**Hand-over after the visit to the harbour search and inspection team**

They need a tethered, remotely operated underwater vehicle. It will look at hulls, quay walls and intakes, search the bottom, and bring up small finds that now cost a diver's descent. They work in the sea and in reservoirs.

What they asked for:
- Working depth 350 m, speed 2 knots.
- It must move sideways along a wall without turning.
- The pilot must be able to look from straight up to straight down, with light of the vehicle's own.
- A grab that takes things up to 90 mm across and holds 5 kg. It must also cut fouled rope up to 12 mm thick.
- If power fails with the grab empty, it must come up by itself and stay upright. Their crew must be able to retrim it for fresh water.
- It travels in a crate of 1,100 x 700 x 550 mm inside, and two people carry it: 65 kg at most.
- One lifting point, good for 2,000 N straight up and a snatch of 500 N from astern or abeam.

What it must fit:
- Their surface supply gives 400 V DC, 10 A at the vehicle, through a yellow tether 12 mm thick that also carries an earth core and the data pairs. Emergency stop and insulation monitor stay at the surface.
- Their acoustic beacon, 50 mm across and 150 mm tall, needs a clear view upward.

The crew has a bench, hex keys and spanners, and no clean room. They want to change a failed thruster or lamp themselves. Salt, sand and knocks against steel are daily business.

We would build about twelve a year. Price matters in the middle range: they compare us with other professional vehicles, but a lost day costs them more than a dearer part. We are a small marine machine shop. At this number we cannot pay for injection moulds, and two fitters do all the assembly.

# The design

## What 350 m and 2 knots ask

Pressure is 1,025 x 9.81 x 350 = 3.5 MPa. I estimate a drag area of 0.194 m², so 2 knots (1.03 m/s) take ½ x 1,025 x 1.03² x 0.194 = about 105 N. The grab's load is 5 x 9.81 = 49 N, held 0.55 m ahead of the centre. That turns out to matter more than its weight.

## Layout: float on top, weight below

| Choice | Taken | Alternative | Why it loses |
|---|---|---|---|
| Frame | 20 mm polypropylene plates, which float | Welded stainless tube | 6 m of 25 x 2 tube weigh 6.9 kg and need about 8 litres more foam |
| Thrusters | Four level ones at 36° to the keel line, two vertical | Two astern, one across, two vertical | If the one across fails, there is no sideways motion; of four angled ones, any three still give surge, sway and yaw |
| Propeller drive | Magnets through a closed wall | Shaft with a lip seal | An 8 mm shaft at 1,800 rpm would rub at 0.75 m/s under 3.5 MPa, in sand |
| View | Camera tilted outside | Camera tilting behind a dome | The dome is a moulded optical part under full pressure |

Two side plates hold a deck and two floors. The cover and four floats lie above the deck, the electronics housing in a window through it, a small fifth float and the level thrusters below it. Ballast and grab sit at the floors. The frame is 590 mm wide and 366 high.

The vehicle displaces an estimated 54.6 litres and weighs 55.5 kg, about 4 kg of it steel trim. Sea water lifts 54.6 x 1.025 = 56.0 kg, which leaves about 5 N upward. Fresh water takes away 54.6 x 0.025 = 1.4 kg. Unscrewing eight of the eleven ballast bars gives back about 8 x 0.16 = 1.3 kg.

## Thrust that must not tip the vehicle

Each thruster should give 150 N standing still, so four give at most 4 x 150 x cos 36° = 485 N ahead; two of them then run in reverse. The vehicle cannot use all of it. The level thrusters push 70 mm under the centre of drag, and nothing controls pitch. The centre of buoyancy lies 43 mm above the centre of mass: 55.5 x 9.81 x 0.043 = 23.4 N m. At 20° of pitch that balances 23.4 x sin 20° / 0.07 = 114 N. The controller reads pitch and roll and eases surge and sway there. The 9 N left over at 2 knots is thin: a metre of tether across the flow takes ½ x 1,025 x 1.03² x 0.012 x 1.2 = 8 N.

## Six shafts without a seal

The geared motor gives 1.8 N m at 1,800 rpm and 3.6 N m at peak. Inner magnets turn in a titanium can, outer ones in the wet propeller hub. I expect the coupling to slip at about 5 N m when hot, above the peak. The can's wall is 1.5 mm: 3.5 x 17 / 1.5 = 40 MPa. The hub runs on three phenolic bushes over ceramic sleeves, with grooves that flush out silt. The propeller is 136 mm across in a 140 mm throat.

Thrusters, tilt drive and grab sit in cans 48 mm across with the same rear mouth. The same end cap closes all eight. It pushes in without twisting its wires, and a nylon cord locks it.

## Looking up and down

The sea pushes the 12 mm tilt shaft in with π x 6² x 3.5 = 400 N, which two angular-contact bearings take. A camera head of half a kilogram, 95 mm from the axis, needs 0.5 N m in air; the motor gives 2 N m. Its gearing holds without a brake, and a clutch slips at 4 N m when the camera is knocked. A pin stops the arm at 90° each way.

## A grab that grips shut and cuts open

A 0.9 N m gear motor turns an M8 screw. At about 24 per cent efficiency, 2π x 0.9 / 0.00125 x 0.24 = 1,100 N on the rod. Each finger has 14 mm of lever at the disc and 83 mm to its tip: 1,100 / 3 x 14 / 83 = 62 N. The tips end in hooked teeth and open to a circle of 103 mm.

The blade cuts as the fingers open, so that one drive does both jobs. At the current limit of 1,450 N it presses with 1,450 x 14 / 25.5 = 796 N at the middle of the rope's seat, or about 770 N after friction at the pins. At 350 m the sea holds the rod back by 400 N, and about 560 N is left. The blade also closes when the grab lets go of a find on deck, next to the crew's hands. Out of the water the drive must stay off until a guard, still to be worked out, is locked over the blade.

## One tether, one lifting point

A converter turns 400 V into 48 V. Six thrusters at their 10 A limit, the lamps and the small drives take 60 + 1.8 + 2.7 = 64.5 A, and the converter gives 73 A. With losses, the 64.5 A take 8.1 A from the tether. Each thruster and lamp has its own lead and fuse, so that one flooded can does not stop the rest. P-clips keep the leads out of the ducts.

The lifting eye is a long U-bolt of 10 mm rod through the deck. Pulled from astern, each leg would bend over 147 mm from its nut: 250 x 147 / 98.2 = 374 MPa, and it would fold. A sheet bracket holds both legs just under the cover's opening, which cuts the lever to 41 mm and the stress to 250 x 41 / 98.2 = 104 MPa. Rod of 8 mm would still see 209 MPa there, about the yield of annealed 316.

## Pieces at twelve a year

| Family | Material | Process | What it asks of the shape |
|---|---|---|---|
| Side plates, deck, floors, beam | Polypropylene | Routed | Flat, rounded edges, barrel nuts for the frame screws |
| Keel, rail, saddles | Polypropylene | Milled | One round seat along the bar |
| Cover | ASA, 3 mm | Formed over one tool | 3° draft, wide shoulders |
| Floats | Closed-cell foam, 300 kg/m³ | Milled | Terraces under the cover |
| Cans, caps, housing, grab head | Aluminium 6061-T6, hard anodised | Turned, then milled or drilled | Round bodies, O-ring grooves |
| Coupling can | Titanium grade 2 | Turned | Closed end, spindle in one piece |
| Propellers, pylons, cradle | PA12 | Powder printed | Free shapes without a mould |
| Ducts | Polypropylene | Turned | Plain ring |
| Fingers, plates, ballast | Stainless 316 | Laser-cut | Flat |
| Lead nut | Phosphor bronze | Turned | Runs on a stainless screw |

Bought: motors, drivers, converters, connectors, bearings, O-rings, hose clips, beacon, compass pod and zinc anodes.

## Building and mending it

Thrusters, lamps, cameras, tilt drive, grab and housing are built as sealed modules, and each is pressure-tested at 5 MPa. They go onto deck, floors and sides, and the side plates close the frame. The leads are plugged into the housing while its rear end can still be reached; foam and cover drop onto four studs last.

Every lead plugs in under the cover, so the cover comes off before a module is changed, and most leads must also be freed from their P-clips. A lamp then slips out of its hose clip, and a vertical thruster is freed by two screws outside the side plate. A level thruster hangs on two screws that enter from above the deck, so the foam must come off as well.

## Check against the brief

None of the changes asked for here and under the grab is in the model that follows. Deck, lifting eye and blade guard hold up even its first trial, the others its release.

| Target | Verdict |
|---|---|
| 350 m | To be tested. Housing tube 3.5 x 65 / 6 = 38 MPa; the acrylic camera window, at about 15 MPa, is the piece to watch |
| 2 knots | Missed by calculation: 114 N usable against an estimated 105 N plus the tether's drag. More steel at the floors and more foam under a taller cover must raise the righting moment, and beacon, eye and bracket must rise with the cover; how much has to be worked out, with the taller cover's drag and within 65 kg |
| Sideways without turning | Met by the layout: 4 x 150 x sin 36° = 353 N abeam at most, and the turning moments of the bow and stern pairs cancel; the controller limits the force |
| Straight up to straight down, with light | Tilt met, 90° each way; light missed at both ends, because the two lamps are fixed and shine ahead. A small lamp must ride on the camera's cradle; tilt torque and trim have to be worked out again. The grab and its rail hide nearly the whole starboard half of the view down, so they must move outboard, by how much is still open |
| 90 mm, 5 kg | Opening met, 103 mm between the teeth; grip to be tested. At 49 N x 0.55 m = 27 N m the vehicle hangs nose down, so anything over about 1 kg is raised on the tether; the team has yet to be asked whether that will do |
| 12 mm rope | To be tested, first at the pressure of 350 m |
| Rises without power, upright | To be tested. Calculated lift is only 5 N with an empty grab, and water 1 per cent lighter than the sea, as in a river mouth, uses it up; the crew must trim for the place. Of the new foam, 2 litres must go without steel: 2 x (1.025 - 0.3) x 9.81 = 14 N, about what fresh water takes away |
| Fresh water | To be tested in a tank; about 4.5 N to spare by calculation |
| Crate | Met: 987 x 596 mm, about 460 high with the snap hook standing |
| 65 kg | Met: 55.5 kg estimated with the trim steel, a little over 50 kg without it |
| Lifting point | Missed as long as eye and deck are not worked out. The eye holds the snatch by calculation: 104 MPa at 500 N is about half the yield of annealed 316. At 2,000 N its threads see only 17 MPa, but its crown bends, with up to 2,000 x 42 / 4 / 98.2 = 214 MPa, about the whole yield, if the legs don't stiffen it. How far they do has to be worked out, or the rod made thicker. But the pull also bends the plastic deck where the housing's window narrows it. Both have to be worked out before the first lift, and the lift then tested |
| 400 V, 10 A | Met, 8.1 A |
| Beacon's view | Met; it stands 25 mm above the cover |
| Repair with hand tools | Met, with the cover off, and the foam too for a level thruster |
| Salt, sand, knocks | To be tested; the fingers stand 150 mm ahead of the frame, and what knock they and their pins bear must be calculated before release. Lamps and cameras have no anode, and each must get one |
| Middle price | Not costed; the cover needs the only forming tool |

design.py (build123d, millimetres) builds the pieces and their assembly, and ends with product, the parts list, where each made piece names the folder of its shop programs. Its other words: bodies: what moves as one, the first standing still; joins: how the copies of a body hold; joints: a tree, each at 0 in the pose drawn; stops: copies that meet at the end of a range; loops: pins that close a linkage; couples: gears, screws, belts and cables; cables: drawn only; order: each copy with the way it comes from, and how far; show: about six seconds of the product at work; yearly: how many are made in a year; spec: the ratings, loads, sizes and flows of such a product; drives: what moves each axis; tools: tool points with their payload. Part 1 of 4:

FILE: design.py
"""Inspection ROV. x points to port, y aft, z up."""

import math
from collections import defaultdict, namedtuple
from functools import cache

from build123d import *


# An outline is a list of corners (u, v, radius), a _HALF its port half. A pair along an axis runs from, to.

# ---------------------------------------------------------------- frame
WIDTH, HEIGHT, BOW, STERN = 590, 366, -422, 418
PLATE, EDGE_R = 20, 8  # polypropylene sheet, and the radius on its free edges
INNER = WIDTH / 2 - PLATE
DECK_Z, FLOOR_Z = 218, 12  # undersides
DECK_TOP, FLOOR_TOP = DECK_Z + PLATE, FLOOR_Z + PLATE
RECESS_D, RECESS = 13, 8  # counterbores of the frame screws
DOWEL_IN, DOWEL_D, DOWEL_L = 16, 10, 14  # barrel nuts, from the plate's edge
DECK_SCREWS_Y = (-330, -148, 158, 335)
FLOOR_SCREWS_Y = (-336, -180)
SPARE_HOLES = [(-275, 270), (-144, 270), (163, 270), (215, 270), (282, 270), (-75, 22), (75, 22), *[(s * y, 28) for s in (-1, 1) for y in (150, 216, 254, 292)]]  # for skids and tools
SIDE_OUTLINE = [(-352, 0, 30), (-422, 135, 260), (BOW, 300, 110), (-352, HEIGHT, 95), (-142, HEIGHT, 20), (-112, 342, 20), (128, 342, 20), (158, HEIGHT, 20),
                (STERN, HEIGHT, 38), (400, 200, 400), (394, 0, 36)]
SIDE_WINDOWS = [
    [(-332, 46, 26), (-378, 135, 130), (-374, 214, 28), (-66, 214, 25), (-14, 156, 22), (24, 156, 22), (76, 214, 25), (352, 214, 20), (346, 46, 36)],
    [(-376, 246, 8), (-374, 302, 50), (-334, 338, 50), (-146, 338, 12), (-146, 300, 12), (-306, 300, 25)],
    [(-98, 286, 12), (-98, 320, 12), (122, 320, 12), (122, 286, 12)],
    [(168, 301, 12), (168, 341, 12), (372, 341, 12), (368, 301, 12)],
]
OVERRUN = 20  # the rounded edges of deck and floor run out past the side plates
BAY, BAY_END = 62, -196  # the deck's bow notch
DECK_HALF = [(BAY, BAY_END, 16), (BAY, -406, 42), (170, -398, 600), (INNER + OVERRUN, -372, 0), (INNER + OVERRUN, -122, 0), (98, -68, 58), (98, 68, 58),
             (INNER + OVERRUN, 122, 0), (INNER + OVERRUN, 372, 0), (110, 408, 600)]
DECK_WINDOWS = [[(-62, 44, 10), (62, 44, 10), (62, 301, 10), (-62, 301, 10)], [(-50, 350, 10), (50, 350, 10), (50, 386, 10), (-50, 386, 10)]]  # for the housing and its leads
FLOOR_HALF = [(110, -380, 900), (INNER + OVERRUN, -346, 0), (INNER + OVERRUN, -124, 0)]
FLOOR_WINDOW_HALF = [(70, -354, 300), (176, -344, 72), (176, -232, 30), (112, -170, 30)]
BALLAST, BALLAST_X, BALLAST_Y, BALLAST_PITCH = (36, 106, 6), 248, (-290, -180), 68  # a bar's size and its places on a floor
UNDER_X = 205  # a further row of places, under a floor
NAME_PLATE, NAME_AT, NAME_PITCH = (156, 36, 1.5), (4, 260), (146, 26)
POST_D, POST_AT = 20, (48, -146)  # ties the bow floor to the deck
BEAM_Y, BEAM_W, BEAM_H, BEAM_SCREW_X = -113, 330, 96, 108  # the cross beam under the deck
BEAM_NOTCHES, BEAM_NOTCH = [(-92, -68), (-36, 28), (68, 92)], 20  # for the leads; a plug passes through
BELLY, BELLY_SCREW_X, BELLY_SEAT, BELLY_RECESS_D = (220, 155, 58), 50, 64, 24  # the float behind the beam, and its screws
LEAD_HOLE, LEAD_HOLE_D = (-28, -174), 20  # for the bow camera's lead
P_CLIP_D, P_CLIP_W, P_CLIP_T, P_CLIP_SCREW, P_CLIP_END = 16, 12, 1.4, 16, 22  # the clips that keep the leads out of the ducts
BUNDLE_X, DECK_CLIPS, KEEL_CLIPS_Y = 80, [(235, 1), (90, 1), (-60, -1), (-235, 1)], (220, 60)  # a deck clip's y, and its screw outboard or inboard
TRIM_PLATE, TRIM_COUNT = (220, 24, 6), 9  # the stack on the stern floor that levels the vehicle
EYE_D, EYE_PITCH, EYE_Y, EYE_TOP, EYE_FOOT, EYE_THREAD = 10, 42, -25, 400, 200, 52  # the lifting eye, a long U-bolt
LIFT_PLATE = (110, 40, 5)
BRACKET_T, BRACKET_TOP, BRACKET_LEAN, BRIDGE_X, BRACKET_X = 4, 354, 12, 40, 88  # the bracket that steadies the eye's legs just under the hatch
BRIDGE_HOLE_D = 10.6  # room for the pitch of the bent eye, which scatters by 0.5
BRACKET_Y, BRIDGE_END, BRACKET_SCREWS = (-44, 36), -8, [(s * 79, y) for s in (1, -1) for y in (-32, 24)]  # its feet reach further aft than its bridge

# ---------------------------------------------------------------- yellow cover and buoyancy
COVER_TOP, COVER_WALL, COVER_DRAFT = 364, 3, 3
SHOULDERS = {"bow": (84, 84), "side": (38, 64), "notch": (27, 40), "stern": (48, 58)}  # width and height of the rounding along each kind of edge
COVER_HALF = [(68, -165, 52, "notch"), (68, -395, 40, "bow"), (172, -386, 280, "bow"), (262, -368, 26, "side"), (262, -130, 34, "notch"),
              (93, -74, 60, "notch"), (93, 74, 60, "notch"), (262, 130, 34, "side"), (262, 366, 44, "stern"), (110, 393, 400, "stern")]  # corner, its radius, and the edge that follows
HATCH_HALF = [(29, -44, 18), (31, 105, 60), (128, 232, 14), (104, 252, 14), (44, 182, 40)]  # the forked opening for eye and tether
HATCH_DIP, HATCH_RIM, DIP_SLOPE = 5, 4, 28
STUDS = [(s * 155, y) for y in (-240, 270) for s in (1, -1)]
PEGS, PEG_HOLE = [(x, math.copysign(330, y)) for x, y in STUDS], (9, 7)  # screw heads that keep the foam from turning about its stud
VENTS, VENT_D = [(s * x, y) for x, y in ((114, -285), (200, -280), (200, -165), (200, 180), (200, 325)) for s in (1, -1)], 16  # they let the air out from under the cover
STUD_D, DIMPLE_D, DIMPLE, DIMPLE_SLOPE, BUTTON_D, BUTTON = 12, 32, 5, 22, 26, 6  # a button on each stud holds the cover in its dimple
STUD_TOP, STUD_HOLE_D = COVER_TOP - DIMPLE, STUD_D + 2  # the stud passes through the cover, so that its button seats on steel
STUD_FOOT, STUD_PITCH, STUD_POCKET, STUD_TENON = (50, 18, 4), 34, 4.5, (8, 3)  # a foot in a pocket under the deck keeps each stud from turning
FOAM_STEPS, FOAM_GAP = (22, 44, 54, 62, 70, 78, 86, 93, 99, 104, 109, 113, 116, STUD_TOP - COVER_WALL - DECK_TOP), 2  # heights of the terraces under the cover
FOAM_INSIDE, FOAM_END, BEACON_SLOT = 74, -48, 54  # the stern blocks' inner face, the bow blocks' after end, and the room for beacon and compass
BEACON_D, BEACON_AT, BEACON_TOP = 50, (-143, -143), 388
BEACON_PITCH, BEACON_PLUG = 28, (0, -14)  # the screws and the plug in its foot
COMPASS_AT, COMPASS_H = (-BEACON_AT[0], BEACON_AT[1]), 90  # its pod stands opposite the beacon, 250 from the main leads

# ---------------------------------------------------------------- the 48 mm can that thrusters, tilt drive and grab share
CAN_R, CAN_BORE_R, CAP_L = 24, 20.5, 20
SEAL_R, SEAL_LAND, CAN_THREAD, CAN_PITCH, SPIGOT_L = 21.5, 8, 42, 1, 16  # the screwed joint at the front
SEAL_AT, GROOVE_W, GROOVE_R = 4, 2.8, 19.9  # O-ring 39 x 2, squeezed 20 per cent
PLAY = 0.025  # taken off the radius of what slides into a bore
FLAT_Y, PORT_Z, ELBOW_PITCH, ELBOW_Y, ELBOW_SEAT, ELBOW_END = 21, 11, 16, 36, 38, 62  # the cap's flat, and the cable elbow on it
CORD_D, CORD_Z, CORD_TAIL = 1.5, 26, 17  # the cap is pushed in without turning, and a nylon cord in a groove locks it
KEY_D, KEY_L, KEY_Z, CORD_SLOT = 2, 5, 22.5, 2  # a pin in a notch clocks it
CAP_SEAL_R, CAP_SEAL_Z, CAP_ROOM_R = 21, 33, 16  # O-ring 38 x 2, which passes the wider mouth, its groove and its slot untouched; the room for the wires' loops
CAN_ANODE = (16, 5)  # a zinc button on each thruster and on the tilt drive

# ---------------------------------------------------------------- thruster, along its axis from the cap's face
THRUSTER_AT, THRUSTER_Z, VECTOR, LIFT_Z = (74, 386), 124, 36, 50  # caps of the level thrusters, their angle to the keel line, caps of the vertical ones
PYLON_H = DECK_Z - THRUSTER_Z
PYLON_BOLTS, PYLON_W, COLLAR_R, COLLAR = (124, 168), 22, 31, (104, 193)
PINCH_Y, PINCH_Z, PINCH_SEAT, SLIT = 32, (113, 163), 9, 1.5  # the screws that draw the pylon's collar shut
BULKHEAD, HOUSING_END, MOTOR_L, MOTOR_R, MOTOR_PILOT_R, MOTOR_PCD = (140, 146), 170, 96, 20, 14, 34
MAGNETS, INNER_MAGNET_R, OUTER_MAGNET_R = (182, 212), (10, 15), (17.7, 23)
COUPLING_R, CAN_END, FLANGE_END = (15.5, 17), 222, 174  # the titanium wall between the magnets
ROOT_SLEEVE, SPINDLE_SLEEVE, THRUST_WASHER, END_PLAY = (19, 7), (5, 16), (22, 2), 0.6  # the ceramic journals' radius and length, and the ceramic washers
HUB_R, HUB_START, BLADES = 26, 175, 5
BLADE_Z, BLADE_PITCH = 215, 130  # 1.7 N m and 150 N at 1,800 rpm, bollard
BLADE_ROWS = [(21, 26, 5.5), (32, 34, 4.6), (44, 44, 3.8), (55, 46, 3.2), (63, 37, 2.7), (67.5, 20, 2.2)]  # radius, chord, thickness
DUCT_R, THROAT_R, DUCT = 82, 70, (182, 245)
DUCT_SCREWS, STAY_Z, STAY_ANGLES, STAY_BOSS_R = (202, 215), 189, (-25, 205), 36  # the duct hangs on the pylon's tail and on two stays

# ---------------------------------------------------------------- lamps and cameras, from the front face back
LAMP_X, LAMP_Y, LAMP_Z, LAMP_L, LAMP_NECK_R, LAMP_CLIP = 227, -400, 179, 92, 23, 70
LAMP_DISH = (30, 0.5)  # radius and depth of the step in a bezel's face
LAMP_SEAT, LAMP_FLOOR, LAMP_SCREW_R, LAMP_PAD, LAMP_DRIVER = 11, 17, 18.5, 0.5, (23, 63)
LED_ANGLES, LED_WIRE_R = (75, 255), 13.5  # the screws and the wire holes of the LED's plate
CAMERA_Y, CAMERA_Z, CAMERA_L, CAMERA_R, CAMERA_CLIP, CAMERA_SEAT = -377, 303, 104, 17.5, 58, 9
LINER_W, LINER_T = 16, 2  # the rubber under a camera's clip
REAR_CAMERA = (215, 400)
CLIP_W, CLIP_T, SADDLE_L, SADDLE_PITCH, SEAT_DEPTH = 12, 0.7, 42, 28, 7.5  # hose clips, and the saddles that they strap to
LAMP_SADDLE, CAMERA_SADDLE = (LAMP_NECK_R, 20, DECK_Z - LAMP_Z), (CAMERA_R, 21, 41)  # seat radius, half width, axis to back
PORT_THREAD, SMALL_PORT, PORT_DEPTH = 10, 8, 10  # M10 x 1 for penetrators and the thrusters' sockets, M8 for the other sockets

# ---------------------------------------------------------------- camera tilt, along its axis from the cap's face
TILT_AT, TILT_L, TILT_FLANGE, TILT_BEARINGS, TILT_ARM = (-120, -238, 264), 166, 132, (134, 145), (167, 177)
TILT_MOTOR_L, TILT_RANGE, STOP_R, STOP_D, STOP_L = 100, 90, 17, 4, 16  # a pin in the housing's face meets the two ears of the cradle's arm
TILT_SQUARE, LEVER_SCREWS_Y, LEVER_END_Y = 8, (-44, -58), -64  # the shaft's end in the arm; the cradle's screws and the arm's end, from the axis
TILT_ROOM = (-126, (-266, -188), 291)  # end, width and top of the room that cover and starboard float leave for the housing
TILT_CLAMP_X, TILT_FOOT_Y, TILT_SLIT = 25, (-184, -168), 5
CRADLE_Y, CRADLE_W, CRADLE_Z, RIB_X = (-363, -276), 72, (263, 272), (13, 21)

# ---------------------------------------------------------------- grab, along its axis from the cap's face
ARM_AT, ARM_ROLL, ARM_TUBE, ARM_CLIPS = (-34, -105, 63), 8, 218, (81, 223)  # cap's face, turn about the axis, the tube's shoulder, clips
RAIL_W, RAIL_H, RAIL_Y, RAIL_SCREWS_Y, RAIL_PITCH, RAIL_CORNER = 58, 14, (-386, -134), (-367, -148), 44, 10
ARM_BULKHEAD, ARM_BEARINGS, SHIM, FLANGE_T, FLANGE_PCD = (210, 239), (210, 223), 0.2, 7, 32
JOINT_Z, JOINT_SCREWS, JOINT_STEP, JOINT_SEAL, JOINT_ROOM = 223.5, 8, 229, 235, 243  # the head goes over the tube's end, and its screws lie under the forward clip
HEAD_LINE, HEAD_NECK = 246, 253  # a fine groove round the head's collar, and the collar's end
NUT, NUT_R, GUIDE_R, LEAD, SCREW_END = (246, 280), 14, 10, 1.25, 266  # M8 lead screw
ROD_R, ROD_SEALS, ROD_COLLAR = 6, (351, 358, 365), (8, 5)  # the seals lie in the head, and the third wipes
HEAD_FLOOR, RING, RING_R = 373, (378, 391), 32
PIVOT, LUG_R, OPENING, FINGER_T, FINGER_SLOT = (26, 385), 12, 35, 5, 5.6  # a finger's pivot (radius, z), the pin that works it, its swing
STROKE = round(2 * (PIVOT[0] - LUG_R) * math.tan(math.radians(OPENING / 2)), 1)
LUG_Z, DISC_R, DISC_T = PIVOT[1] - STROKE / 2, 20, 10
FINGER_TIP = 468
FINGER_INSIDE = [(11.8, 374.6, 1), (8.7, 386.5, 2), (13, 398, 8), (16, 414, 10), (1.5, 433, 1), (7.5, 441, 3), (4, 449, 1), (7, 455, 3), (5, 463, 1),
                 (1.5, 464.5, 0.3), (1.5, FINGER_TIP, 0), (5.5, FINGER_TIP, 1)]  # the tip ends in a hooked tooth
FINGER_BACK = [(35, 406, 12), (33, 378, 6)]
RELIEF_X, RELIEF_Z = (40.5, 61), 390  # the cutter finger is cut away under its blade, so that a rope of 12 meets only the edge
CUTTER_BACK = [(27, 424, 30), (44, 409, 30), (70, 385, 2), (67.5, 376.5, 2), (RELIEF_X[1], 376.5, 1), (RELIEF_X[1], RELIEF_Z, 6), (RELIEF_X[0], RELIEF_Z, 6),
               (RELIEF_X[0], 381, 2), (31, 378, 4)]
BLADE_EDGE, BLADE_T, BLADE_BEVEL, BLADE_SCREWS = ((36, 376), (61, 376)), 3, 40, [(39.5, 394), (50, 395)]
ANVIL_X, ANVIL_W, ANVIL_SCREWS, ANVIL_PIN = 19, 22, (326, 340), (31, 353)
ANVIL_LOCK = (36, ANVIL_SCREWS[1])  # the set screw in its top
ANVIL_ENDS, ANVIL_OUT, ANVIL_SLOT = (316, 370), 41, (5, 14)  # finger and blade swing into the slot, and the blade lands on its floor
ROPE_SEAT, ROPE_STOP, HORN_H = (17, 34), (39.5, 377.5), 8  # the rope lies between a stop and a horn, so far out along the blade from its pivot
ANODE_Z, ANODE_ANGLE, HEAD_R = 352, 120, 23
HEAD_SCREW_Z, HEAD_SCREW_ANGLE = 343, 65  # the screw on top of the head

# ---------------------------------------------------------------- the grab's planetary gear motor, as sold
GRAB_D = 36  # gearbox diameter
GRAB_MOTOR = 35.8  # motor diameter
GRAB_GEAR = 33  # gearbox length, longer with each stage
GRAB_CAN = 57  # motor length behind it
GRAB_ENCODER = 14  # encoder's length behind the motor
GRAB_SHAFT = 8  # shaft diameter
GRAB_FLAT = 7  # shaft thickness at the flat
GRAB_CUT = 15  # length of the flat
GRAB_E = 20  # shaft length from the front face
GRAB_BOSS = 22  # centring boss diameter
GRAB_BH = 2.5  # centring boss height
GRAB_PCD = 28  # bolt circle
GRAB_N = 4  # tapped holes
GRAB_MS = 3  # thread of the holes
GRAB_DEEP = 7  # depth of the holes

# ---------------------------------------------------------------- electronics housing, from its front face back
POD_Y, POD_Z, POD_L, POD_R, POD_BORE_R = 45, 278, 255, 65, 59
POD_FLANGE, POD_SPIGOT, POD_FLOOR, POD_SCREW, POD_SEALS, POD_CLIPS = 8, 26, 18, 6, (23.5, 29.5), (50, 205)
POD_MOUTH_R, POD_MOUTH = 59.75, 18  # the screws pierce a wider mouth, which the O-rings pass untouched
PRY_D, PRY_R, PRY_DEPTH = 16, 60.3, 3  # two notches in each cap's flange take a screwdriver
RIB_R, RIB, TUBE_EARTH = 49, (42, 54), (-53.5, 0)  # the rib in the tube that carries its earth screw
KEEL_W, KEEL_Y, KEEL_SCREWS = 80, (5, 340), [(s * 32, y) for y in (20, 324) for s in (1, -1)]
# The sockets lie so that a 16 mm finger reaches each locking sleeve from two opposite sides. Each kind has its own size or number of pins.
SOCKETS = {**{f"{side} {name}": (s * x, y) for side, s in (("port", 1), ("starboard", -1))
              for name, (x, y) in (("stern", (16, -27)), ("vertical", (35, 24)), ("bow", (14, 43)), ("lamp", (46, 2)))},
           "compass": (17, 6), "beacon": (-17, 6), "tilt": (0, 22), "bow camera": (0, -8), "stern camera": (42, -20), "grab": (-42, -20)}
SMALL_KINDS = {"Lamp": (4, ["port lamp", "starboard lamp"]), "Camera": (3, ["bow camera", "stern camera", "compass"]), "Tilt": (5, ["tilt"]),
               "Grab": (6, ["grab"]), "Beacon": (8, ["beacon"])}  # pins, and the leads
FRONT_PORTS = {"vent": (-38, 18), "depth": (38, 18), "water": (44, -8)}
TETHER_AT, TETHER_BORE, TETHER_PCD, TETHER_LEAN, TETHER_D = (0, 36), 16, 34, 70, 12  # four screws clock the socket, and its key aims the plug at the hatch
POSTS, POST_L = [(x, y) for x in (-24, 24) for y in (-38, 38)], 40
BOARD_R, BOARD_T, BOARD_HOLE_R, CARRIER_T = 54, 1.6, 9, 2
CONVERTER_SCREWS = [(x, y) for x in (-30, 30) for y in (-32, 0)]
RIM_NOTCH_D, RIM_NOTCH_ANGLES = 10, (26, -26, 154, 206)  # the leads of thrusters and lamps drop into these, two in each
MODULES = {"Auxiliary converter": ((0, -23.5), (58, 20, 13)), "Video line driver": ((-31, 9), (30, 30, 9))}  # middle and size, on the carrier
BRAKE_AT, BRAKE_BODY, BRAKE_L, BRAKE_PITCH, BRAKE_FOOT, CARRIER_EARTH = (31, 9), (13, 27, 15), 50, (19.8, 18.3), 2, (0, 45)  # a 25 W resistor of the HS25 size, and the earth screw
NODES = {"stern": -39, "lamp": -13, "bow": 13, "vertical": 39}  # the angles of their plugs and fuses on the fuse board's port half
HEADER_R, AUX_ANGLE, BRAKE_ANGLE, INLET_AT, INLET_PITCH, BUS_AT = 43, 77, 103, (0, -30), 15, (0, -16.5)  # middles of the fuse board's plugs
HEADERS = {"supply": (-10, -45), "tilt": (-44, 9.5), "grab": (-44, -8), "bow camera": (-9, 47), "stern camera": (9, 47), "line driver": (0, 31),
           "beacon": (38, 24), "compass": (-38, 25), "depth": (46, -6), "bus": (37, -22), "leak probe": (-36, -25), "water": (46, 9),
           "programmer": (22, 27)}  # and of the control board's
PROBE_AT, GROMMET_R = (0, -44), 11  # the leak probe is on the rear cap
EARTH_STUDS, FUSE_Y, FUSE_PITCH, CAP_ANODE = [(23, 38), (-23, 38), (-43, 6)], 17, 30, (0, -18)  # on the front cap
FUSE_SCREWS = [(s * FUSE_PITCH / 2, FUSE_Y) for s in (-1, 1)]

PITCH = {2.5: 0.45, 3: 0.5, 4: 0.7, 5: 0.8, 6: 1, 8: 1.25, 10: 1}
UP, DOWN = (0, 0, 1), (0, 0, -1)
LOW, HIGH = (Align.CENTER, Align.CENTER, Align.MIN), (Align.CENTER, Align.CENTER, Align.MAX)
Drilled = namedtuple("Drilled", "at along d depth thread sink reamed", defaults=(0, 0, False))  # thread: its length; sink: countersink's diameter


# ================================================================ sketches and features that many pieces use
def polar(r, degrees):
    return r * math.cos(math.radians(degrees)), r * math.sin(math.radians(degrees))


def both_sides(half):
    return [*half, *[(-x, *rest) for x, *rest in reversed(half)]]


def outline(corners, plane=Plane.XY):
    """A face through corners (u, v) or (u, v, radius)."""
    spots, arcs, ends = [Vector(*c[:2]) for c in corners], [], []
    for k, (corner, here) in enumerate(zip(corners, spots)):
        back, on = (spots[k - 1] - here).normalized(), (spots[(k + 1) % len(spots)] - here).normalized()
        radius, half = corner[2] if len(corner) > 2 else 0, math.radians(back.get_angle(on)) / 2
        reach = radius / math.tan(half)
        ends.append((here + back * reach, here + on * reach))
        arcs.append([Edge.make_three_point_arc(ends[k][0], here + (back + on).normalized() * (radius / math.sin(half) - radius), ends[k][1])] if radius else [])
    face = Face(Wire([edge for k in range(len(spots)) for edge in (Edge.make_line(ends[k - 1][1], ends[k][0]), *arcs[k])]))
    return plane * (face if face.normal_at().Z > 0 else -face)


def inset(corners, gaps):
    """The corners of an anticlockwise outline whose edges have each moved in by their gap."""
    spots, moved = [Vector(*c[:2]) for c in corners], []
    for k, here in enumerate(spots):
        a, b = (here - spots[k - 1]).normalized(), (spots[(k + 1) % len(spots)] - here).normalized()
        turn = a.cross(b).Z
        spot = here + (b * gaps[k - 1] - a * gaps[k]) / turn
        moved.append((spot.X, spot.Y, turn > 0))
    return moved


def section(corners):
    """The half section (radius, z) of a round piece, for revolving about z."""
    return outline(corners, Plane.XZ)


def aim(at, along):
    """The place of a screw at `at` whose shank points along."""
    return Location(Plane(at, z_dir=-Vector(along)))


def drill(holes):
    """Cuts drilled, tapped and countersunk holes, each ending in the drill's point."""
    for hole in holes:
        r = hole.d / 2
        core = r - PITCH[hole.d] / 2 if hole.thread else r - 0.1 * hole.reamed
        mouth = [(hole.sink / 2, 0), (r, r - hole.sink / 2)] if hole.sink else [(r, 0)]
        sized = hole.thread or hole.depth - 1
        step = [(r, -sized), (core, -sized)] if core < r else []
        add(aim(hole.at, hole.along) * Solid.revolve(section([(0, 0), *mouth, *step, (core, -hole.depth), (0, -hole.depth - 0.6 * core)]), 360, Axis.Z),
            mode=Mode.SUBTRACT)


def tapped(at, along, d, length):
    return Drilled(at, along, d, length + 2 * PITCH[d], length)


def pockets(spots, d, z, depth):
    """Flat-bottomed round holes from the level z: upward, or downward if depth is negative."""
    with Locations(*[(x, y, z) for x, y in spots]):
        Cylinder(d / 2, abs(depth), align=LOW if depth > 0 else HIGH, mode=Mode.SUBTRACT)


def rod(d, z0, z1, at=(0, 0), mode=Mode.ADD):
    with Locations((*at, z0)):
        Cylinder(d / 2, z1 - z0, align=LOW, mode=mode)


def block(x, y, z, mode=Mode.ADD):
    with Locations((x[0], y[0], z[0])):
        Box(x[1] - x[0], y[1] - y[0], z[1] - z[0], align=Align.MIN, mode=mode)


def spigot(z, way):
    """From a shoulder at z: seal land with its O-ring groove, relief, and the M42 x 1 thread."""
    land, r = SEAL_R - PLAY, CAN_THREAD / 2
    steps = [(land, 0), (land, SEAL_AT - GROOVE_W / 2), (GROOVE_R, SEAL_AT - GROOVE_W / 2), (GROOVE_R, SEAL_AT + GROOVE_W / 2), (land, SEAL_AT + GROOVE_W / 2),
             (land, SEAL_LAND),
             (r - 0.8, SEAL_LAND), (r - 0.8, SEAL_LAND + 2), (r, SEAL_LAND + 2), (r, SPIGOT_L - 0.7), (r - 0.7, SPIGOT_L)]
    return [(radius, z + way * along) for radius, along in steps]


def mouth(z, way):
    """From a can's end at z: lead-in, seal bore, M42 x 1 thread and its relief."""
    r = CAN_THREAD / 2
    steps = [(SEAL_R + 0.5, 0), (SEAL_R, 1.2), (SEAL_R, SEAL_LAND + 1), (r, SEAL_LAND + 1), (r, SPIGOT_L + 1), (r + 0.2, SPIGOT_L + 1), (r + 0.2, SPIGOT_L + 4),
             (CAN_BORE_R, SPIGOT_L + 4)]
    return [(radius, z + way * along) for radius, along in steps]


def groove(r, root, z, width):
    return [(r, z - width / 2), (root, z - width / 2), (root, z + width / 2), (r, z + width / 2)]


def seal_grooves(r, middles, depth=1.2):
    """Grooves for O-rings of 1.5 mm cord on a shaft of radius r; in a bore, the depth is negative."""
    return [corner for z in middles for corner in groove(r, r - depth, z, 2.2)]


CORD_GROOVE, CORD_FLOOR, CAP_END = CORD_D + 0.1, SEAL_R - 0.8, CAP_L + SPIGOT_L
CAP_MOUTH = [(SEAL_R + 0.5, CAP_L), (SEAL_R, CAP_L + 1), *groove(SEAL_R, SEAL_R + 0.8, CORD_Z, CORD_GROOVE), (SEAL_R, CORD_Z + 2.5),
             (CAP_SEAL_R, CORD_Z + 4.3), (CAP_SEAL_R, CAP_END + 1), (CAN_BORE_R, CAP_END + 2)]  # a can's back: lead-in, the cord's groove, lead-in and seal bore


def cord_window():
    """In the underside of a can: the slot where the cord goes in, and the notch for the cap's pin."""
    block((-CAN_R, CAN_R), (-CAN_R, -CORD_FLOOR), (CORD_Z - CORD_SLOT / 2, CORD_Z + CORD_SLOT / 2), Mode.SUBTRACT)
    block((-KEY_D / 2 - 0.1, KEY_D / 2 + 0.1), (-CAN_R, -CORD_FLOOR), (CAP_L, CORD_Z), Mode.SUBTRACT)


def anode_hole(angle, z):
    return tapped((*polar(CAN_R, angle), z), (*polar(-1, angle), 0), 3, 6)


def stud_end(d, shoulder, length, pitch):
    """A threaded end from its shoulder to its tip: relief, thread and chamfer. A negative length points down."""
    way, r, depth = math.copysign(1, length), d / 2, round(0.7 * pitch, 1)
    return [(r - depth, shoulder), (r - depth, shoulder + 2 * way), (r, shoulder + 2 * way), (r, shoulder + length - depth * way),
            (r - depth, shoulder + length)]


def bar_section(r, z0, z1, edge=0.8):
    return [(0, z0), (r - edge, z0), (r, z0 + edge), (r, z1 - edge), (r - edge, z1), (0, z1)]


def round_plate_edges(plate):
    """Rounds every edge of a routed plate's two faces."""
    faces = plate.faces().sort_by(Axis.Z)
    fillet([*faces[0].edges(), *faces[-1].edges()], EDGE_R)


# ================================================================ frame
LIFT_X = INNER - PYLON_H
FRAME_SCREWS = [*[(y, DECK_Z + PLATE / 2) for y in DECK_SCREWS_Y], *[(s * y, FLOOR_Z + PLATE / 2) for s in (1, -1) for y in FLOOR_SCREWS_Y]]
LIFT_SCREWS = [(0, LIFT_Z + z) for z in PYLON_BOLTS]
NAME_SPOTS = [(a * NAME_PITCH[0] / 2, b * NAME_PITCH[1] / 2) for a in (-1, 1) for b in (-1, 1)]
NAME_SCREWS = [(NAME_AT[0] + y, NAME_AT[1] + z) for y, z in NAME_SPOTS]


@cache
def make_port_side_plate():
    """Lies flat: x aft, y up, the outer face on top."""
    with BuildPart() as plate:
        extrude(outline(SIDE_OUTLINE), PLATE)
        for window in SIDE_WINDOWS:
            extrude(outline(window), PLATE, mode=Mode.SUBTRACT)
        round_plate_edges(plate)
        pockets(FRAME_SCREWS + LIFT_SCREWS + SPARE_HOLES, 6.6, 0, PLATE)
        pockets(FRAME_SCREWS + LIFT_SCREWS + SPARE_HOLES, RECESS_D, PLATE, -RECESS)
        drill([tapped((*spot, PLATE), DOWN, 3, 12) for spot in NAME_SCREWS])
    return plate.part


def make_starboard_side_plate():
    with BuildPart() as plate:
        add(make_port_side_plate())
        mirror(about=Plane.YZ, mode=Mode.REPLACE)
    return plate.part


def thruster_frame(side, end):
    """The place of a level thruster: z along its axis, y up. side: 1 to port; end: 1 astern."""
    along = Vector(side * math.sin(math.radians(VECTOR)), -end * math.cos(math.radians(VECTOR)), 0)
    return Location(Plane((side * THRUSTER_AT[0], end * THRUSTER_AT[1], THRUSTER_Z), x_dir=Vector(UP).cross(along), z_dir=along))


def point(frame, *spot):
    return tuple(round(v, 3) for v in (frame * Pos(*spot)).position)


def edge_holes(ys):
    return [Drilled((s * INNER, y, PLATE / 2), (-s, 0, 0), 6.6, 26) for y in ys for s in (1, -1)]


def dowel_spots(ys):
    return [(s * (INNER - DOWEL_IN), y) for y in ys for s in (1, -1)]


LEVEL_THRUSTERS = [(1, -1), (-1, -1), (1, 1), (-1, 1)]
PYLON_SCREWS = [point(thruster_frame(*which), 0, 0, z)[:2] for which in LEVEL_THRUSTERS for z in PYLON_BOLTS]
SADDLES = [(LAMP_X, LAMP_Y + LAMP_CLIP), (-LAMP_X, LAMP_Y + LAMP_CLIP), (REAR_CAMERA[0], REAR_CAMERA[1] - CAMERA_CLIP)]
SADDLE_SCREWS = [(x, y + s * SADDLE_PITCH / 2) for x, y in SADDLES for s in (-1, 1)]
TILT_SCREWS = [(TILT_CLAMP_X + PLATE / 2, y) for y in TILT_FOOT_Y]
BEACON_SCREWS = [(x + s * BEACON_PITCH / 2, y) for x, y in (BEACON_AT, COMPASS_AT) for s in (-1, 1)]
LEAD_HOLES = [LEAD_HOLE, *[(x + BEACON_PLUG[0], y + BEACON_PLUG[1]) for x, y in (BEACON_AT, COMPASS_AT)]]
CLIP_SCREWS = [(s * (BUNDLE_X + out * P_CLIP_SCREW), y) for s in (1, -1) for y, out in DECK_CLIPS]
BEAM_SCREWS = [(s * BEAM_SCREW_X, BEAM_Y) for s in (1, -1)]
EYE_LEGS = [(s * EYE_PITCH / 2, EYE_Y) for s in (1, -1)]
DECK_M6, DECK_M5 = [*PYLON_SCREWS, *BEAM_SCREWS, POST_AT], [*SADDLE_SCREWS, *TILT_SCREWS, *KEEL_SCREWS]
RAIL_SCREWS = [(ARM_AT[0] + s * RAIL_PITCH / 2, y) for y in RAIL_SCREWS_Y for s in (-1, 1)]
BALLAST_SCREWS = [(s * BALLAST_X, y + k * BALLAST_PITCH / 2) for s in (1, -1) for y in BALLAST_Y for k in (-1, 1)]
UNDER_HOLES = [tapped((s * UNDER_X, y + k * BALLAST_PITCH / 2, 0), UP, 5, 15) for s in (1, -1) for y in BALLAST_Y for k in (-1, 1)]
SMALL_RECESS_D, DOWEL_DEPTH = 11, (PLATE + DOWEL_L) / 2
STUD_FEET = [Location((x, y, 0), (0, 0, 90 * (y < 0))) for x, y in STUDS]  # each lies clear of its pylon's screws
STUD_SCREWS = [point(place, s * STUD_PITCH / 2, 0, 0)[:2] for place in STUD_FEET for s in (-1, 1)]


def foot_plan(play=0):
    with BuildSketch() as plan:
        SlotOverall(STUD_FOOT[0] + play, STUD_FOOT[1] + play)
    return plan.face()


STUD_POCKETS = [place * foot_plan(0.4) for place in STUD_FEET]


def make_deck():
    with BuildPart() as deck:
        extrude(outline(both_sides(DECK_HALF)), PLATE)
        for window in DECK_WINDOWS:
            extrude(outline(window), PLATE, mode=Mode.SUBTRACT)
        round_plate_edges(deck)
        Box(2 * INNER, 2 * STERN + 100, 3 * PLATE, mode=Mode.INTERSECT)
        pockets(DECK_M6 + BRACKET_SCREWS, 6.6, 0, PLATE)
        pockets(BRACKET_SCREWS, RECESS_D, 0, RECESS)
        pockets(DECK_M6, RECESS_D, PLATE, -RECESS)
        pockets(DECK_M5 + BEACON_SCREWS, 5.5, 0, PLATE)
        pockets(DECK_M5, SMALL_RECESS_D, PLATE, -RECESS)
        pockets(BEACON_SCREWS, SMALL_RECESS_D, 0, RECESS)
        pockets(EYE_LEGS, 11, 0, PLATE)
        pockets(LEAD_HOLES, LEAD_HOLE_D, 0, PLATE)
        pockets(CLIP_SCREWS + PEGS, 5, 0, PLATE)  # tapped M5
        pockets(STUDS, STUD_D + 0.2, 0, PLATE)
        extrude(STUD_POCKETS, STUD_POCKET, mode=Mode.SUBTRACT)
        pockets(STUD_SCREWS, 4, 0, PLATE)  # tapped M4
        pockets(dowel_spots(DECK_SCREWS_Y), DOWEL_D + 0.2, 0, DOWEL_DEPTH)
        drill(edge_holes(DECK_SCREWS_Y))
    return deck.part


def make_floor():
    with BuildPart() as floor:
        extrude(outline(both_sides(FLOOR_HALF)), PLATE)
        extrude(outline(both_sides(FLOOR_WINDOW_HALF)), PLATE, mode=Mode.SUBTRACT)
        round_plate_edges(floor)
        Box(2 * INNER, 2 * STERN, 3 * PLATE, mode=Mode.INTERSECT)
        pockets([POST_AT], 6.6, 0, PLATE)
        pockets([POST_AT], RECESS_D, 0, RECESS)
        pockets(RAIL_SCREWS, 5.5, 0, PLATE)
        pockets(RAIL_SCREWS, SMALL_RECESS_D, 0, RECESS)
        pockets(BALLAST_SCREWS, 5, 0, PLATE)  # tapped M5
        pockets(dowel_spots(FLOOR_SCREWS_Y), DOWEL_D + 0.2, 0, DOWEL_DEPTH)
        drill(edge_holes(FLOOR_SCREWS_Y) + UNDER_HOLES)
    return floor.part


BEAM_OUTLINE = [(BEAM_W / 2, OVERRUN), (-BEAM_W / 2, OVERRUN), (-BEAM_W / 2, -BEAM_H, 70), (BEAM_W / 2, -BEAM_H, 70)]
BEAM_DOWELS = [(x, -DOWEL_IN) for x, _ in BEAM_SCREWS]
BEAM_HOLES = [*[Drilled((x, 0, PLATE / 2), (0, -1, 0), 6.6, 26) for x, _ in BEAM_SCREWS],
              *[tapped((s * BELLY_SCREW_X, BELLY[2] / 2 - BEAM_H, 0), UP, 5, 16) for s in (1, -1)]]


def make_cross_beam():
    """Lies flat, with the edge that meets the deck on y = 0."""
    with BuildPart() as beam:
        extrude(outline(BEAM_OUTLINE), PLATE)
        round_plate_edges(beam)
        block((-BEAM_W, BEAM_W), (0, 2 * OVERRUN), (0, PLATE), Mode.SUBTRACT)
        for left, right in BEAM_NOTCHES:
            extrude(outline([(left, 1), (left, -BEAM_NOTCH, 7), (right, -BEAM_NOTCH, 7), (right, 1)]), PLATE, mode=Mode.SUBTRACT)
        pockets(BEAM_DOWELS, DOWEL_D + 0.2, 0, DOWEL_DEPTH)
        drill(BEAM_HOLES)
    return beam.part


def bar_plan(half_width, ys, nose):
    return outline(both_sides([(half_width, ys[0], nose), (half_width, ys[1], 0)]))


def seated_bar(half_width, ys, height, seat_r, axis_z, screws, nose=0):
    """A bar on z = 0 with a round seat along y, and M5 threads right through. nose: the radius on its forward corners."""
    extrude(bar_plan(half_width, ys, nose), height)
    with Locations(Location((0, sum(ys) / 2, axis_z), (90, 0, 0))):
        Cylinder(seat_r, ys[1] - ys[0], mode=Mode.SUBTRACT)
    pockets(screws, 5, 0, height)


RAIL = (RAIL_W / 2, RAIL_Y, RAIL_H, CAN_R, ARM_AT[2] - FLOOR_TOP, [(x - ARM_AT[0], y) for x, y in RAIL_SCREWS], RAIL_CORNER)
KEEL = (KEEL_W / 2, KEEL_Y, PLATE, POD_R, POD_Z - DECK_Z + PLATE, [*KEEL_SCREWS, *[(P_CLIP_SCREW, y) for y in KEEL_CLIPS_Y]])
STRAP_GROOVE = (CLIP_W + 1, 1)


def saddle_bar(seat_r, half_width, axis_z):
    return half_width, (-SADDLE_L / 2, SADDLE_L / 2), axis_z - seat_r + SEAT_DEPTH, seat_r, axis_z, [(0, s * SADDLE_PITCH / 2) for s in (-1, 1)]


def make_arm_rail():
    with BuildPart() as rail:
        seated_bar(*RAIL)
    return rail.part


def make_keel():
    with BuildPart() as keel:
        seated_bar(*KEEL)
    return keel.part


def make_lamp_saddle():
    with BuildPart() as saddle:
        seated_bar(*saddle_bar(*LAMP_SADDLE))
        Box(100, *STRAP_GROOVE, align=LOW, mode=Mode.SUBTRACT)
    return saddle.part


def make_camera_saddle():
    with BuildPart() as saddle:
        seated_bar(*saddle_bar(*CAMERA_SADDLE))
        Box(100, *STRAP_GROOVE, align=LOW, mode=Mode.SUBTRACT)
    return saddle.part


BALLAST_HOLES = [Drilled((0, s * BALLAST_PITCH / 2, BALLAST[2]), DOWN, 5.5, BALLAST[2] + 1, sink=11.2) for s in (-1, 1)]


def make_ballast_bar():
    with BuildPart() as bar:
        with BuildSketch():
            RectangleRounded(*BALLAST[:2], 2)
        extrude(amount=BALLAST[2])
        drill(BALLAST_HOLES)
    return bar.part


TRIM_HOLES = [(k * RAIL_PITCH, 0) for k in range(-2, 3)]  # any two neighbours take the bolts, which sets the roll


def make_trim_plate():
    with BuildPart() as plate:
        with BuildSketch():
            RectangleRounded(*TRIM_PLATE[:2], 3)
        extrude(amount=TRIM_PLATE[2])
        pockets(TRIM_HOLES, 6, 0, TRIM_PLATE[2])
    return plate.part


def make_name_plate():
    with BuildPart() as plate:
        with BuildSketch():
            RectangleRounded(*NAME_PLATE[:2], 3)
        extrude(amount=NAME_PLATE[2])
        pockets(NAME_SPOTS, 3.4, 0, NAME_PLATE[2])
    return plate.part


def make_lift_plate():
    with BuildPart() as plate:
        with BuildSketch():
            RectangleRounded(*LIFT_PLATE[:2], 10)
        extrude(amount=LIFT_PLATE[2])
        pockets([(x, 0) for x, _ in EYE_LEGS], 11, 0, LIFT_PLATE[2])
    return plate.part


EYE_LEG = EYE_TOP - EYE_D / 2 - EYE_PITCH / 2 - EYE_FOOT


def make_lifting_eye():
    r = EYE_PITCH / 2
    with BuildPart() as eye:
        with BuildLine(Plane.XZ) as hoop:
            Line((r, 0), (r, EYE_LEG))
            CenterArc((0, EYE_LEG), r, 0, 180)
            Line((-r, EYE_LEG), (-r, 0))
        with BuildSketch():
            with Locations((r, 0)):
                Circle(EYE_D / 2)
        sweep(path=hoop.line)
    return eye.part


BRACKET_H, BRACKET_BEND = BRACKET_TOP - DECK_TOP, 90 - BRACKET_LEAN
BEND_SET = BRACKET_T * math.tan(math.radians(BRACKET_BEND / 2))  # from a corner to the start of its bend, at a radius of one thickness
CHEEK_X = BRIDGE_X + (BRACKET_H - BRACKET_T) * math.tan(math.radians(BRACKET_LEAN))
CHEEK_L = (BRACKET_H - BRACKET_T) / math.cos(math.radians(BRACKET_LEAN)) - 3 * BEND_SET
BRIDGE_HOLES = [Drilled((*spot, BRACKET_H), DOWN, BRIDGE_HOLE_D, BRACKET_T + 1) for spot in EYE_LEGS]


def make_eye_bracket():
    """Stands on the deck. The eye's plain shanks bear in its bridge, so that a pull from the side does not bend their threads."""
    t = BRACKET_T
    with BuildPart() as bracket:
        extrude(outline([(0, BRACKET_H), (0, BRACKET_H - t), (BRIDGE_X - BEND_SET, BRACKET_H - t, t), (CHEEK_X - BEND_SET, 0, 2 * t), (BRACKET_X, 0),
                         (BRACKET_X, t), (CHEEK_X, t, t), (BRIDGE_X, BRACKET_H, 2 * t)], Plane.XZ.offset(-BRACKET_Y[1])), BRACKET_Y[1] - BRACKET_Y[0])
        (x, z), (a, c) = polar(2 * BEND_SET, -BRACKET_BEND), polar(1, -BRACKET_BEND)
        cheek = Plane((BRIDGE_X + x, 0, BRACKET_H + z), x_dir=(a, 0, c), z_dir=(-c, 0, a))
        extrude(outline([(-BRIDGE_X, BRIDGE_END), (0, BRIDGE_END), (CHEEK_L, BRACKET_Y[1]), (-BRIDGE_X, BRACKET_Y[1])], cheek), BRACKET_X, both=True,
                mode=Mode.SUBTRACT)
        mirror(about=Plane.YZ)
        pockets(BRACKET_SCREWS, 6.6, 0, t)
        drill(BRIDGE_HOLES)
    return bracket.part


POST_H = DECK_Z - FLOOR_TOP
POST_HOLES = [tapped((0, 0, POST_H), DOWN, 6, 25), tapped((0, 0, 0), UP, 6, 25)]


def make_floor_post():
    with BuildPart() as post:
        revolve(section(bar_section(POST_D / 2, 0, POST_H)))
        drill(POST_HOLES)
    return post.part


STUD_H, STUD_ROOT = STUD_TOP - DECK_TOP, STUD_POCKET - PLATE
STUD_HOLES = [tapped((0, 0, STUD_H), DOWN, 8, 16)]
STUD_SECTION = [(0, STUD_ROOT - STUD_TENON[1]), (STUD_TENON[0] / 2, STUD_ROOT - STUD_TENON[1]), (STUD_TENON[0] / 2, STUD_ROOT), (STUD_D / 2, STUD_ROOT),
                (STUD_D / 2, STUD_H - 0.5), (STUD_D / 2 - 0.5, STUD_H), (0, STUD_H)]


def make_float_stud():
    with BuildPart() as stud:
        revolve(section(STUD_SECTION))
        drill(STUD_HOLES)
    return stud.part


STUD_FOOT_HOLES = [Drilled((0, 0, 0), UP, STUD_TENON[0] + 0.2, STUD_FOOT[2] + 1, sink=13),
                   *[Drilled((s * STUD_PITCH / 2, 0, 0), UP, 4.5, STUD_FOOT[2] + 1, sink=9) for s in (-1, 1)]]


def make_stud_foot():
    """The stud's tenon is plug-welded into its middle hole from below, by TIG. The weld fills the hole's chamfer and is dressed flush."""
    with BuildPart() as foot:
        extrude(foot_plan(), STUD_FOOT[2])
        drill(STUD_FOOT_HOLES)
    return foot.part


BUTTON_SECTION = [(4.5, 0), (BUTTON_D / 2, 0), (BUTTON_D / 2, BUTTON - 1), (BUTTON_D / 2 - 1, BUTTON), (9, BUTTON), (4.5, BUTTON - 4.5)]


def make_cover_button():
    with BuildPart() as button:
        revolve(section(BUTTON_SECTION))
    return button.part


# ================================================================ cover and buoyancy
def cover_gaps(z, wall):
    """How far each kind of edge has drawn in at the height z."""
    lean, gaps = (z - DECK_TOP) * math.tan(math.radians(COVER_DRAFT)), {}
    for kind, (wide, high) in SHOULDERS.items():
        rise = min(max(z - COVER_TOP + high, 0) / (high - wall), 1)
        gaps[kind] = lean + wall + (wide - wall) * (1 - math.sqrt(1 - rise**2))
    return gaps


def cover_plan(z, wall):
    """The corners of the cover's level section at z, `wall` inside its outer face."""
    corners, kinds = both_sides(COVER_HALF), [c[3] for c in COVER_HALF]
    gaps = [cover_gaps(z, wall)[kind] for kind in [*kinds, *reversed(kinds[:-1]), "notch"]]
    plan = []
    for k, (x, y, convex) in enumerate(inset(corners, gaps)):
        gap = min(gaps[k - 1], gaps[k])
        plan.append((x, y, corners[k][2] - wall - 0.3 * (gap - wall) if convex else corners[k][2] + gap))
    return plan


def hatch_plan(spread):
    corners = both_sides(HATCH_HALF)
    return [(x, y, c[2] + (spread if convex else -spread)) for c, (x, y, convex) in zip(corners, inset(corners, [-spread] * len(corners)))]


@cache
def cover_body(wall, foot):
    """The cover as a solid from the level `foot` up, `wall` inside its outer face, with the dip round the hatch and the four dimples."""
    top, high = COVER_TOP - wall, SHOULDERS["notch"][1] - wall
    levels = [foot + (top - high - foot) * k / 8 for k in range(8)] + [top - high + high * math.sin(math.radians(15 * k)) for k in range(7)]
    with BuildPart() as body:
        loft([outline(cover_plan(z, wall), Plane.XY.offset(z)) for z in levels])
        spread = HATCH_RIM + wall * math.tan(math.radians(DIP_SLOPE / 2))
        flare = (HATCH_DIP + 1) / math.tan(math.radians(DIP_SLOPE))
        loft([outline(hatch_plan(spread), Plane.XY.offset(top - HATCH_DIP)), outline(hatch_plan(spread + flare), Plane.XY.offset(top + 1))], ruled=True,
             mode=Mode.SUBTRACT)
        r = DIMPLE_D / 2 + wall * math.tan(math.radians(DIMPLE_SLOPE / 2))
        with Locations(*[(x, y, top - DIMPLE) for x, y in STUDS]):
            Cone(r, r + (DIMPLE + 1) / math.tan(math.radians(DIMPLE_SLOPE)), DIMPLE + 1, align=LOW, mode=Mode.SUBTRACT)
    return body.part


BEACON_HOLE_D, COVER_FOOT, COVER_SKIRT = BEACON_D + 3, DECK_TOP + 0.5, 12


def make_cover():
    with BuildPart() as cover:
        add(cover_body(0, COVER_FOOT))
        add(cover_body(COVER_WALL, DECK_TOP - COVER_SKIRT), mode=Mode.SUBTRACT)
        extrude(outline(hatch_plan(0), Plane.XY.offset(COVER_TOP + 1)), -20, mode=Mode.SUBTRACT)
        pockets(STUDS, STUD_HOLE_D, COVER_TOP, -20)
        pockets(VENTS, VENT_D, COVER_TOP + 1, -20)
        pockets([BEACON_AT], BEACON_HOLE_D, COVER_TOP + 1, -40)
        block((TILT_ROOM[0], 0), TILT_ROOM[1], (DECK_TOP, TILT_ROOM[2]), Mode.SUBTRACT)
    return cover.part

def foam_plan(end, height):
    """The outline of a port block's terrace whose top lies at this height; end: 1 astern."""
    plan = cover_plan(DECK_TOP + height, COVER_WALL + FOAM_GAP)
    if end > 0:
        (x0, y0, _), outer, quarter, (x1, y1, _) = plan[6:10]
        return [(FOAM_INSIDE, y0 + 24, 12), (x0 + 40, y0 + 40 * (outer[1] - y0) / (outer[0] - x0), 30), outer, quarter, (FOAM_INSIDE, y1 - 2, 12)]
    bay, cheek, nose, shoulder, outer, (x0, y0, _) = plan[:6]
    slope, floor = (outer[1] - y0) / (outer[0] - x0), BEACON_AT[1] - BEACON_SLOT / 2
    a, b = (-BEACON_AT[0] + s * BEACON_SLOT / 2 for s in (1, -1))
    slot = [(a, y0 + slope * (a - x0), 5), (a, floor, 25), (b, floor, 25), (b, y0 + slope * (b - x0), 5)]
    return [(FOAM_GAP / 2, bay[1], 5), bay, cheek, nose, shoulder, outer, *slot, (x0, y0, 12), (x0, FOAM_END, 8), (FOAM_GAP / 2, FOAM_END, 5)]


def foam_holes(side, end):
    k = (side < 0) + 2 * (end > 0)
    return [Drilled((*STUDS[k], FOAM_STEPS[-1]), DOWN, STUD_D + 0.5, FOAM_STEPS[-1] + 1), Drilled((*PEGS[k], 0), UP, *PEG_HOLE)]


TILT_POCKET = [(TILT_ROOM[0], TILT_ROOM[1][0], 12), (-BAY / 2, TILT_ROOM[1][0], 12), (-BAY / 2, TILT_ROOM[1][1], 12), (TILT_ROOM[0], TILT_ROOM[1][1], 12)]


def foam_block(side, end):
    with BuildPart() as foam:
        for low, high in zip((0, *FOAM_STEPS), FOAM_STEPS):
            extrude(outline(foam_plan(end, high), Plane.XY.offset(low)), high - low)
        drill(foam_holes(1, end))
        if side < 0:
            mirror(about=Plane.YZ, mode=Mode.REPLACE)
        if (side, end) == (-1, -1):
            extrude(outline(TILT_POCKET), TILT_ROOM[2] - DECK_TOP, mode=Mode.SUBTRACT)
    return foam.part


def make_port_bow_float():
    return foam_block(1, -1)


def make_starboard_bow_float():
    return foam_block(-1, -1)


def make_port_stern_float():
    return foam_block(1, 1)


def make_starboard_stern_float():
    return foam_block(-1, 1)


BELLY_OUTLINE = both_sides([(BELLY[0] / 2, 0, 6), (BELLY[0] / 2, BELLY[1], 25)])
BELLY_SEATS = [(s * BELLY_SCREW_X, BELLY_SEAT, BELLY[2] / 2) for s in (1, -1)]
BELLY_HOLES = [Drilled((x, 0, z), (0, 1, 0), 6, BELLY_SEAT + 1) for x, _, z in BELLY_SEATS]


def make_belly_float():
    """Lies in the lee of the cross beam, and carries the bars under the floors, which come off for fresh water or for tools."""
    with BuildPart() as foam:
        extrude(outline(BELLY_OUTLINE), BELLY[2])
        with Locations(*[aim(seat, (0, -1, 0)) for seat in BELLY_SEATS]):
            Cylinder(BELLY_RECESS_D / 2, BELLY[1], align=LOW, mode=Mode.SUBTRACT)
        drill(BELLY_HOLES)
    return foam.part


# ================================================================ thruster
PIN_PRESS = 0.02
CAP_SECTION = [(0, 0), (CAN_R - 3, 0), (CAN_R, 3), (CAN_R, CAP_L), (SEAL_R - PLAY, CAP_L), *groove(SEAL_R - PLAY, CORD_FLOOR, CORD_Z, CORD_GROOVE),
               (SEAL_R - PLAY, CORD_Z + 2.3), (CAP_SEAL_R - PLAY, CORD_Z + 2.3), *groove(CAP_SEAL_R - PLAY, CAP_SEAL_R - 1.6, CAP_SEAL_Z, GROOVE_W),
               (CAP_SEAL_R - PLAY, CAP_END - 0.5), (CAP_SEAL_R - 0.5, CAP_END), (CAP_ROOM_R + 0.5, CAP_END), (CAP_ROOM_R, CAP_END - 0.5), (CAP_ROOM_R, CAP_L),
               (5, CAP_L), (5, 6), (0, 6)]
CAP_HOLES = [Drilled((0, FLAT_Y, PORT_Z), (0, -1, 0), 6, FLAT_Y), *[tapped((s * ELBOW_PITCH / 2, FLAT_Y, PORT_Z), (0, -1, 0), 3, 9.5) for s in (-1, 1)],
             Drilled((0, -SEAL_R, KEY_Z), (0, 1, 0), KEY_D - PIN_PRESS, 3.6, reamed=True)]


def make_end_cap():
    with BuildPart() as cap:
        revolve(section(CAP_SECTION))
        block((-CAN_R, CAN_R), (FLAT_Y, CAN_R + 1), (-1, CAP_L), Mode.SUBTRACT)
        drill(CAP_HOLES)
    return cap.part


MOTOR_SPOTS = [polar(MOTOR_PCD / 2, 45 + 90 * k) for k in range(4)]
MOTOR_BACK, SLEEVE_R = BULKHEAD[0] - MOTOR_L, MOTOR_R + 0.1  # the motor lies in heat paste in this bore, and the sea cools the wall
HOUSING_SECTION = [(CAN_R - 0.4, CAP_L), (CAN_R, CAP_L + 0.4), (CAN_R, HOUSING_END - 0.6), (CAN_R - 0.6, HOUSING_END), *mouth(HOUSING_END, -1),
                   (CAN_BORE_R, BULKHEAD[1]),
                   (MOTOR_PILOT_R, BULKHEAD[1]), (MOTOR_PILOT_R, BULKHEAD[0] + 0.3), (MOTOR_PILOT_R + 0.3, BULKHEAD[0]), (SLEEVE_R, BULKHEAD[0]),
                   (SLEEVE_R, MOTOR_BACK), (CAN_BORE_R, MOTOR_BACK - 1),
                   *reversed(CAP_MOUTH)]
HOUSING_ANODE = anode_hole(-90, sum(BULKHEAD) / 2)
HOUSING_HOLES = [*[Drilled((*spot, BULKHEAD[1]), DOWN, 3.4, BULKHEAD[1] - BULKHEAD[0] + 0.5) for spot in MOTOR_SPOTS], HOUSING_ANODE]


def make_motor_housing():
    with BuildPart() as housing:
        revolve(section(HOUSING_SECTION))
        cord_window()
        drill(HOUSING_HOLES)
    return housing.part


PILOT_Z, SPINDLE_Z = MAGNETS[1] + 1, CAN_END + THRUST_WASHER[1]
PILOT_END, SPINDLE_END = PILOT_Z + 5.5, SPINDLE_Z + SPINDLE_SLEEVE[1]  # the pilot bearing floats in its seat
COUPLING_SECTION = [(0, PILOT_END + 1), (6.5, PILOT_END + 1), (6.5, PILOT_END), (8, PILOT_END), (8, PILOT_Z + 0.3), (8.5, PILOT_Z), (COUPLING_R[0], PILOT_Z),
                    (COUPLING_R[0], HOUSING_END - SPIGOT_L + 0.5), (COUPLING_R[0] + 0.5, HOUSING_END - SPIGOT_L),
                    *reversed(spigot(HOUSING_END, -1)), (CAN_R - 0.5, HOUSING_END), (CAN_R - 0.5, FLANGE_END - 0.5), (CAN_R - 1, FLANGE_END),
                    (COUPLING_R[1] - PLAY, FLANGE_END), (COUPLING_R[1] - PLAY, CAN_END - 1), (COUPLING_R[1] - 1, CAN_END), (3, CAN_END),
                    (3, SPINDLE_END), *stud_end(6, SPINDLE_END, 13, 1), (0, SPINDLE_END + 13)]
COUPLING_HOLES = [Drilled((s * 20.5, 0, FLANGE_END), DOWN, 3, 2) for s in (-1, 1)]  # for a pin spanner


def make_coupling_can():
    with BuildPart() as can:
        revolve(section(COUPLING_SECTION))
        drill(COUPLING_HOLES)
    return can.part


CARRIER_START, SHAFT_END, GRUB_Z = HOUSING_END - 10, HOUSING_END + 8, HOUSING_END + 4  # a key reaches the set screws in front of the open housing
CARRIER_SECTION = [(4.4, CARRIER_START), (9.5, CARRIER_START), (10, CARRIER_START + 0.5), (10, MAGNETS[0] - 3), (12, MAGNETS[0] - 3), (12, MAGNETS[0]),
                   (9.95, MAGNETS[0]), (9.95, MAGNETS[1] - 0.5), (9.45, MAGNETS[1]),
                   (5, MAGNETS[1]), (5, PILOT_Z), (4.004, PILOT_Z), (4.004, PILOT_Z + 4.6), (3.6, PILOT_Z + 5), (0, PILOT_Z + 5), (0, SHAFT_END + 2),
                   (4, SHAFT_END + 2), (4, CARRIER_START + 0.4)]
CARRIER_HOLES = [Drilled((x * 10, y * 10, GRUB_Z), (-x, -y, 0), 4, 9, 7.5) for x, y in ((1, 0), (0, 1))]


def make_magnet_carrier():
    with BuildPart() as carrier:
        revolve(section(CARRIER_SECTION))
        drill(CARRIER_HOLES)
    return carrier.part


BUSH_R, BUSH_FLANGE, BUSH_L, BUSH_FACES = 7, 1.5, 7.5, (SPINDLE_Z + END_PLAY / 2, SPINDLE_END - END_PLAY / 2)
BUSH_BORE_R, FRONT_BORE_R = SPINDLE_SLEEVE[0] + 0.1, ROOT_SLEEVE[0] + 0.15  # the play leaves room for the laminate to swell in water
WATER_WAY = (2, 1)  # two grooves in each bush flush the silt out
BUSH_SECTION = [(BUSH_BORE_R + 0.4, 0), (11, 0), (11, BUSH_FLANGE), (BUSH_R + 0.04, BUSH_FLANGE), (BUSH_R + 0.04, BUSH_L - 0.4), (BUSH_R - 0.3, BUSH_L),
                (BUSH_BORE_R, BUSH_L), (BUSH_BORE_R, 0.4)]
HUB_WEB, MAGNET_SEAT_R = (BUSH_FACES[0] + BUSH_FLANGE, BUSH_FACES[1] - BUSH_FLANGE), OUTER_MAGNET_R[1] + 0.3  # magnet ring and front bush are bonded on a mandrel that centres them on the hub's bushes
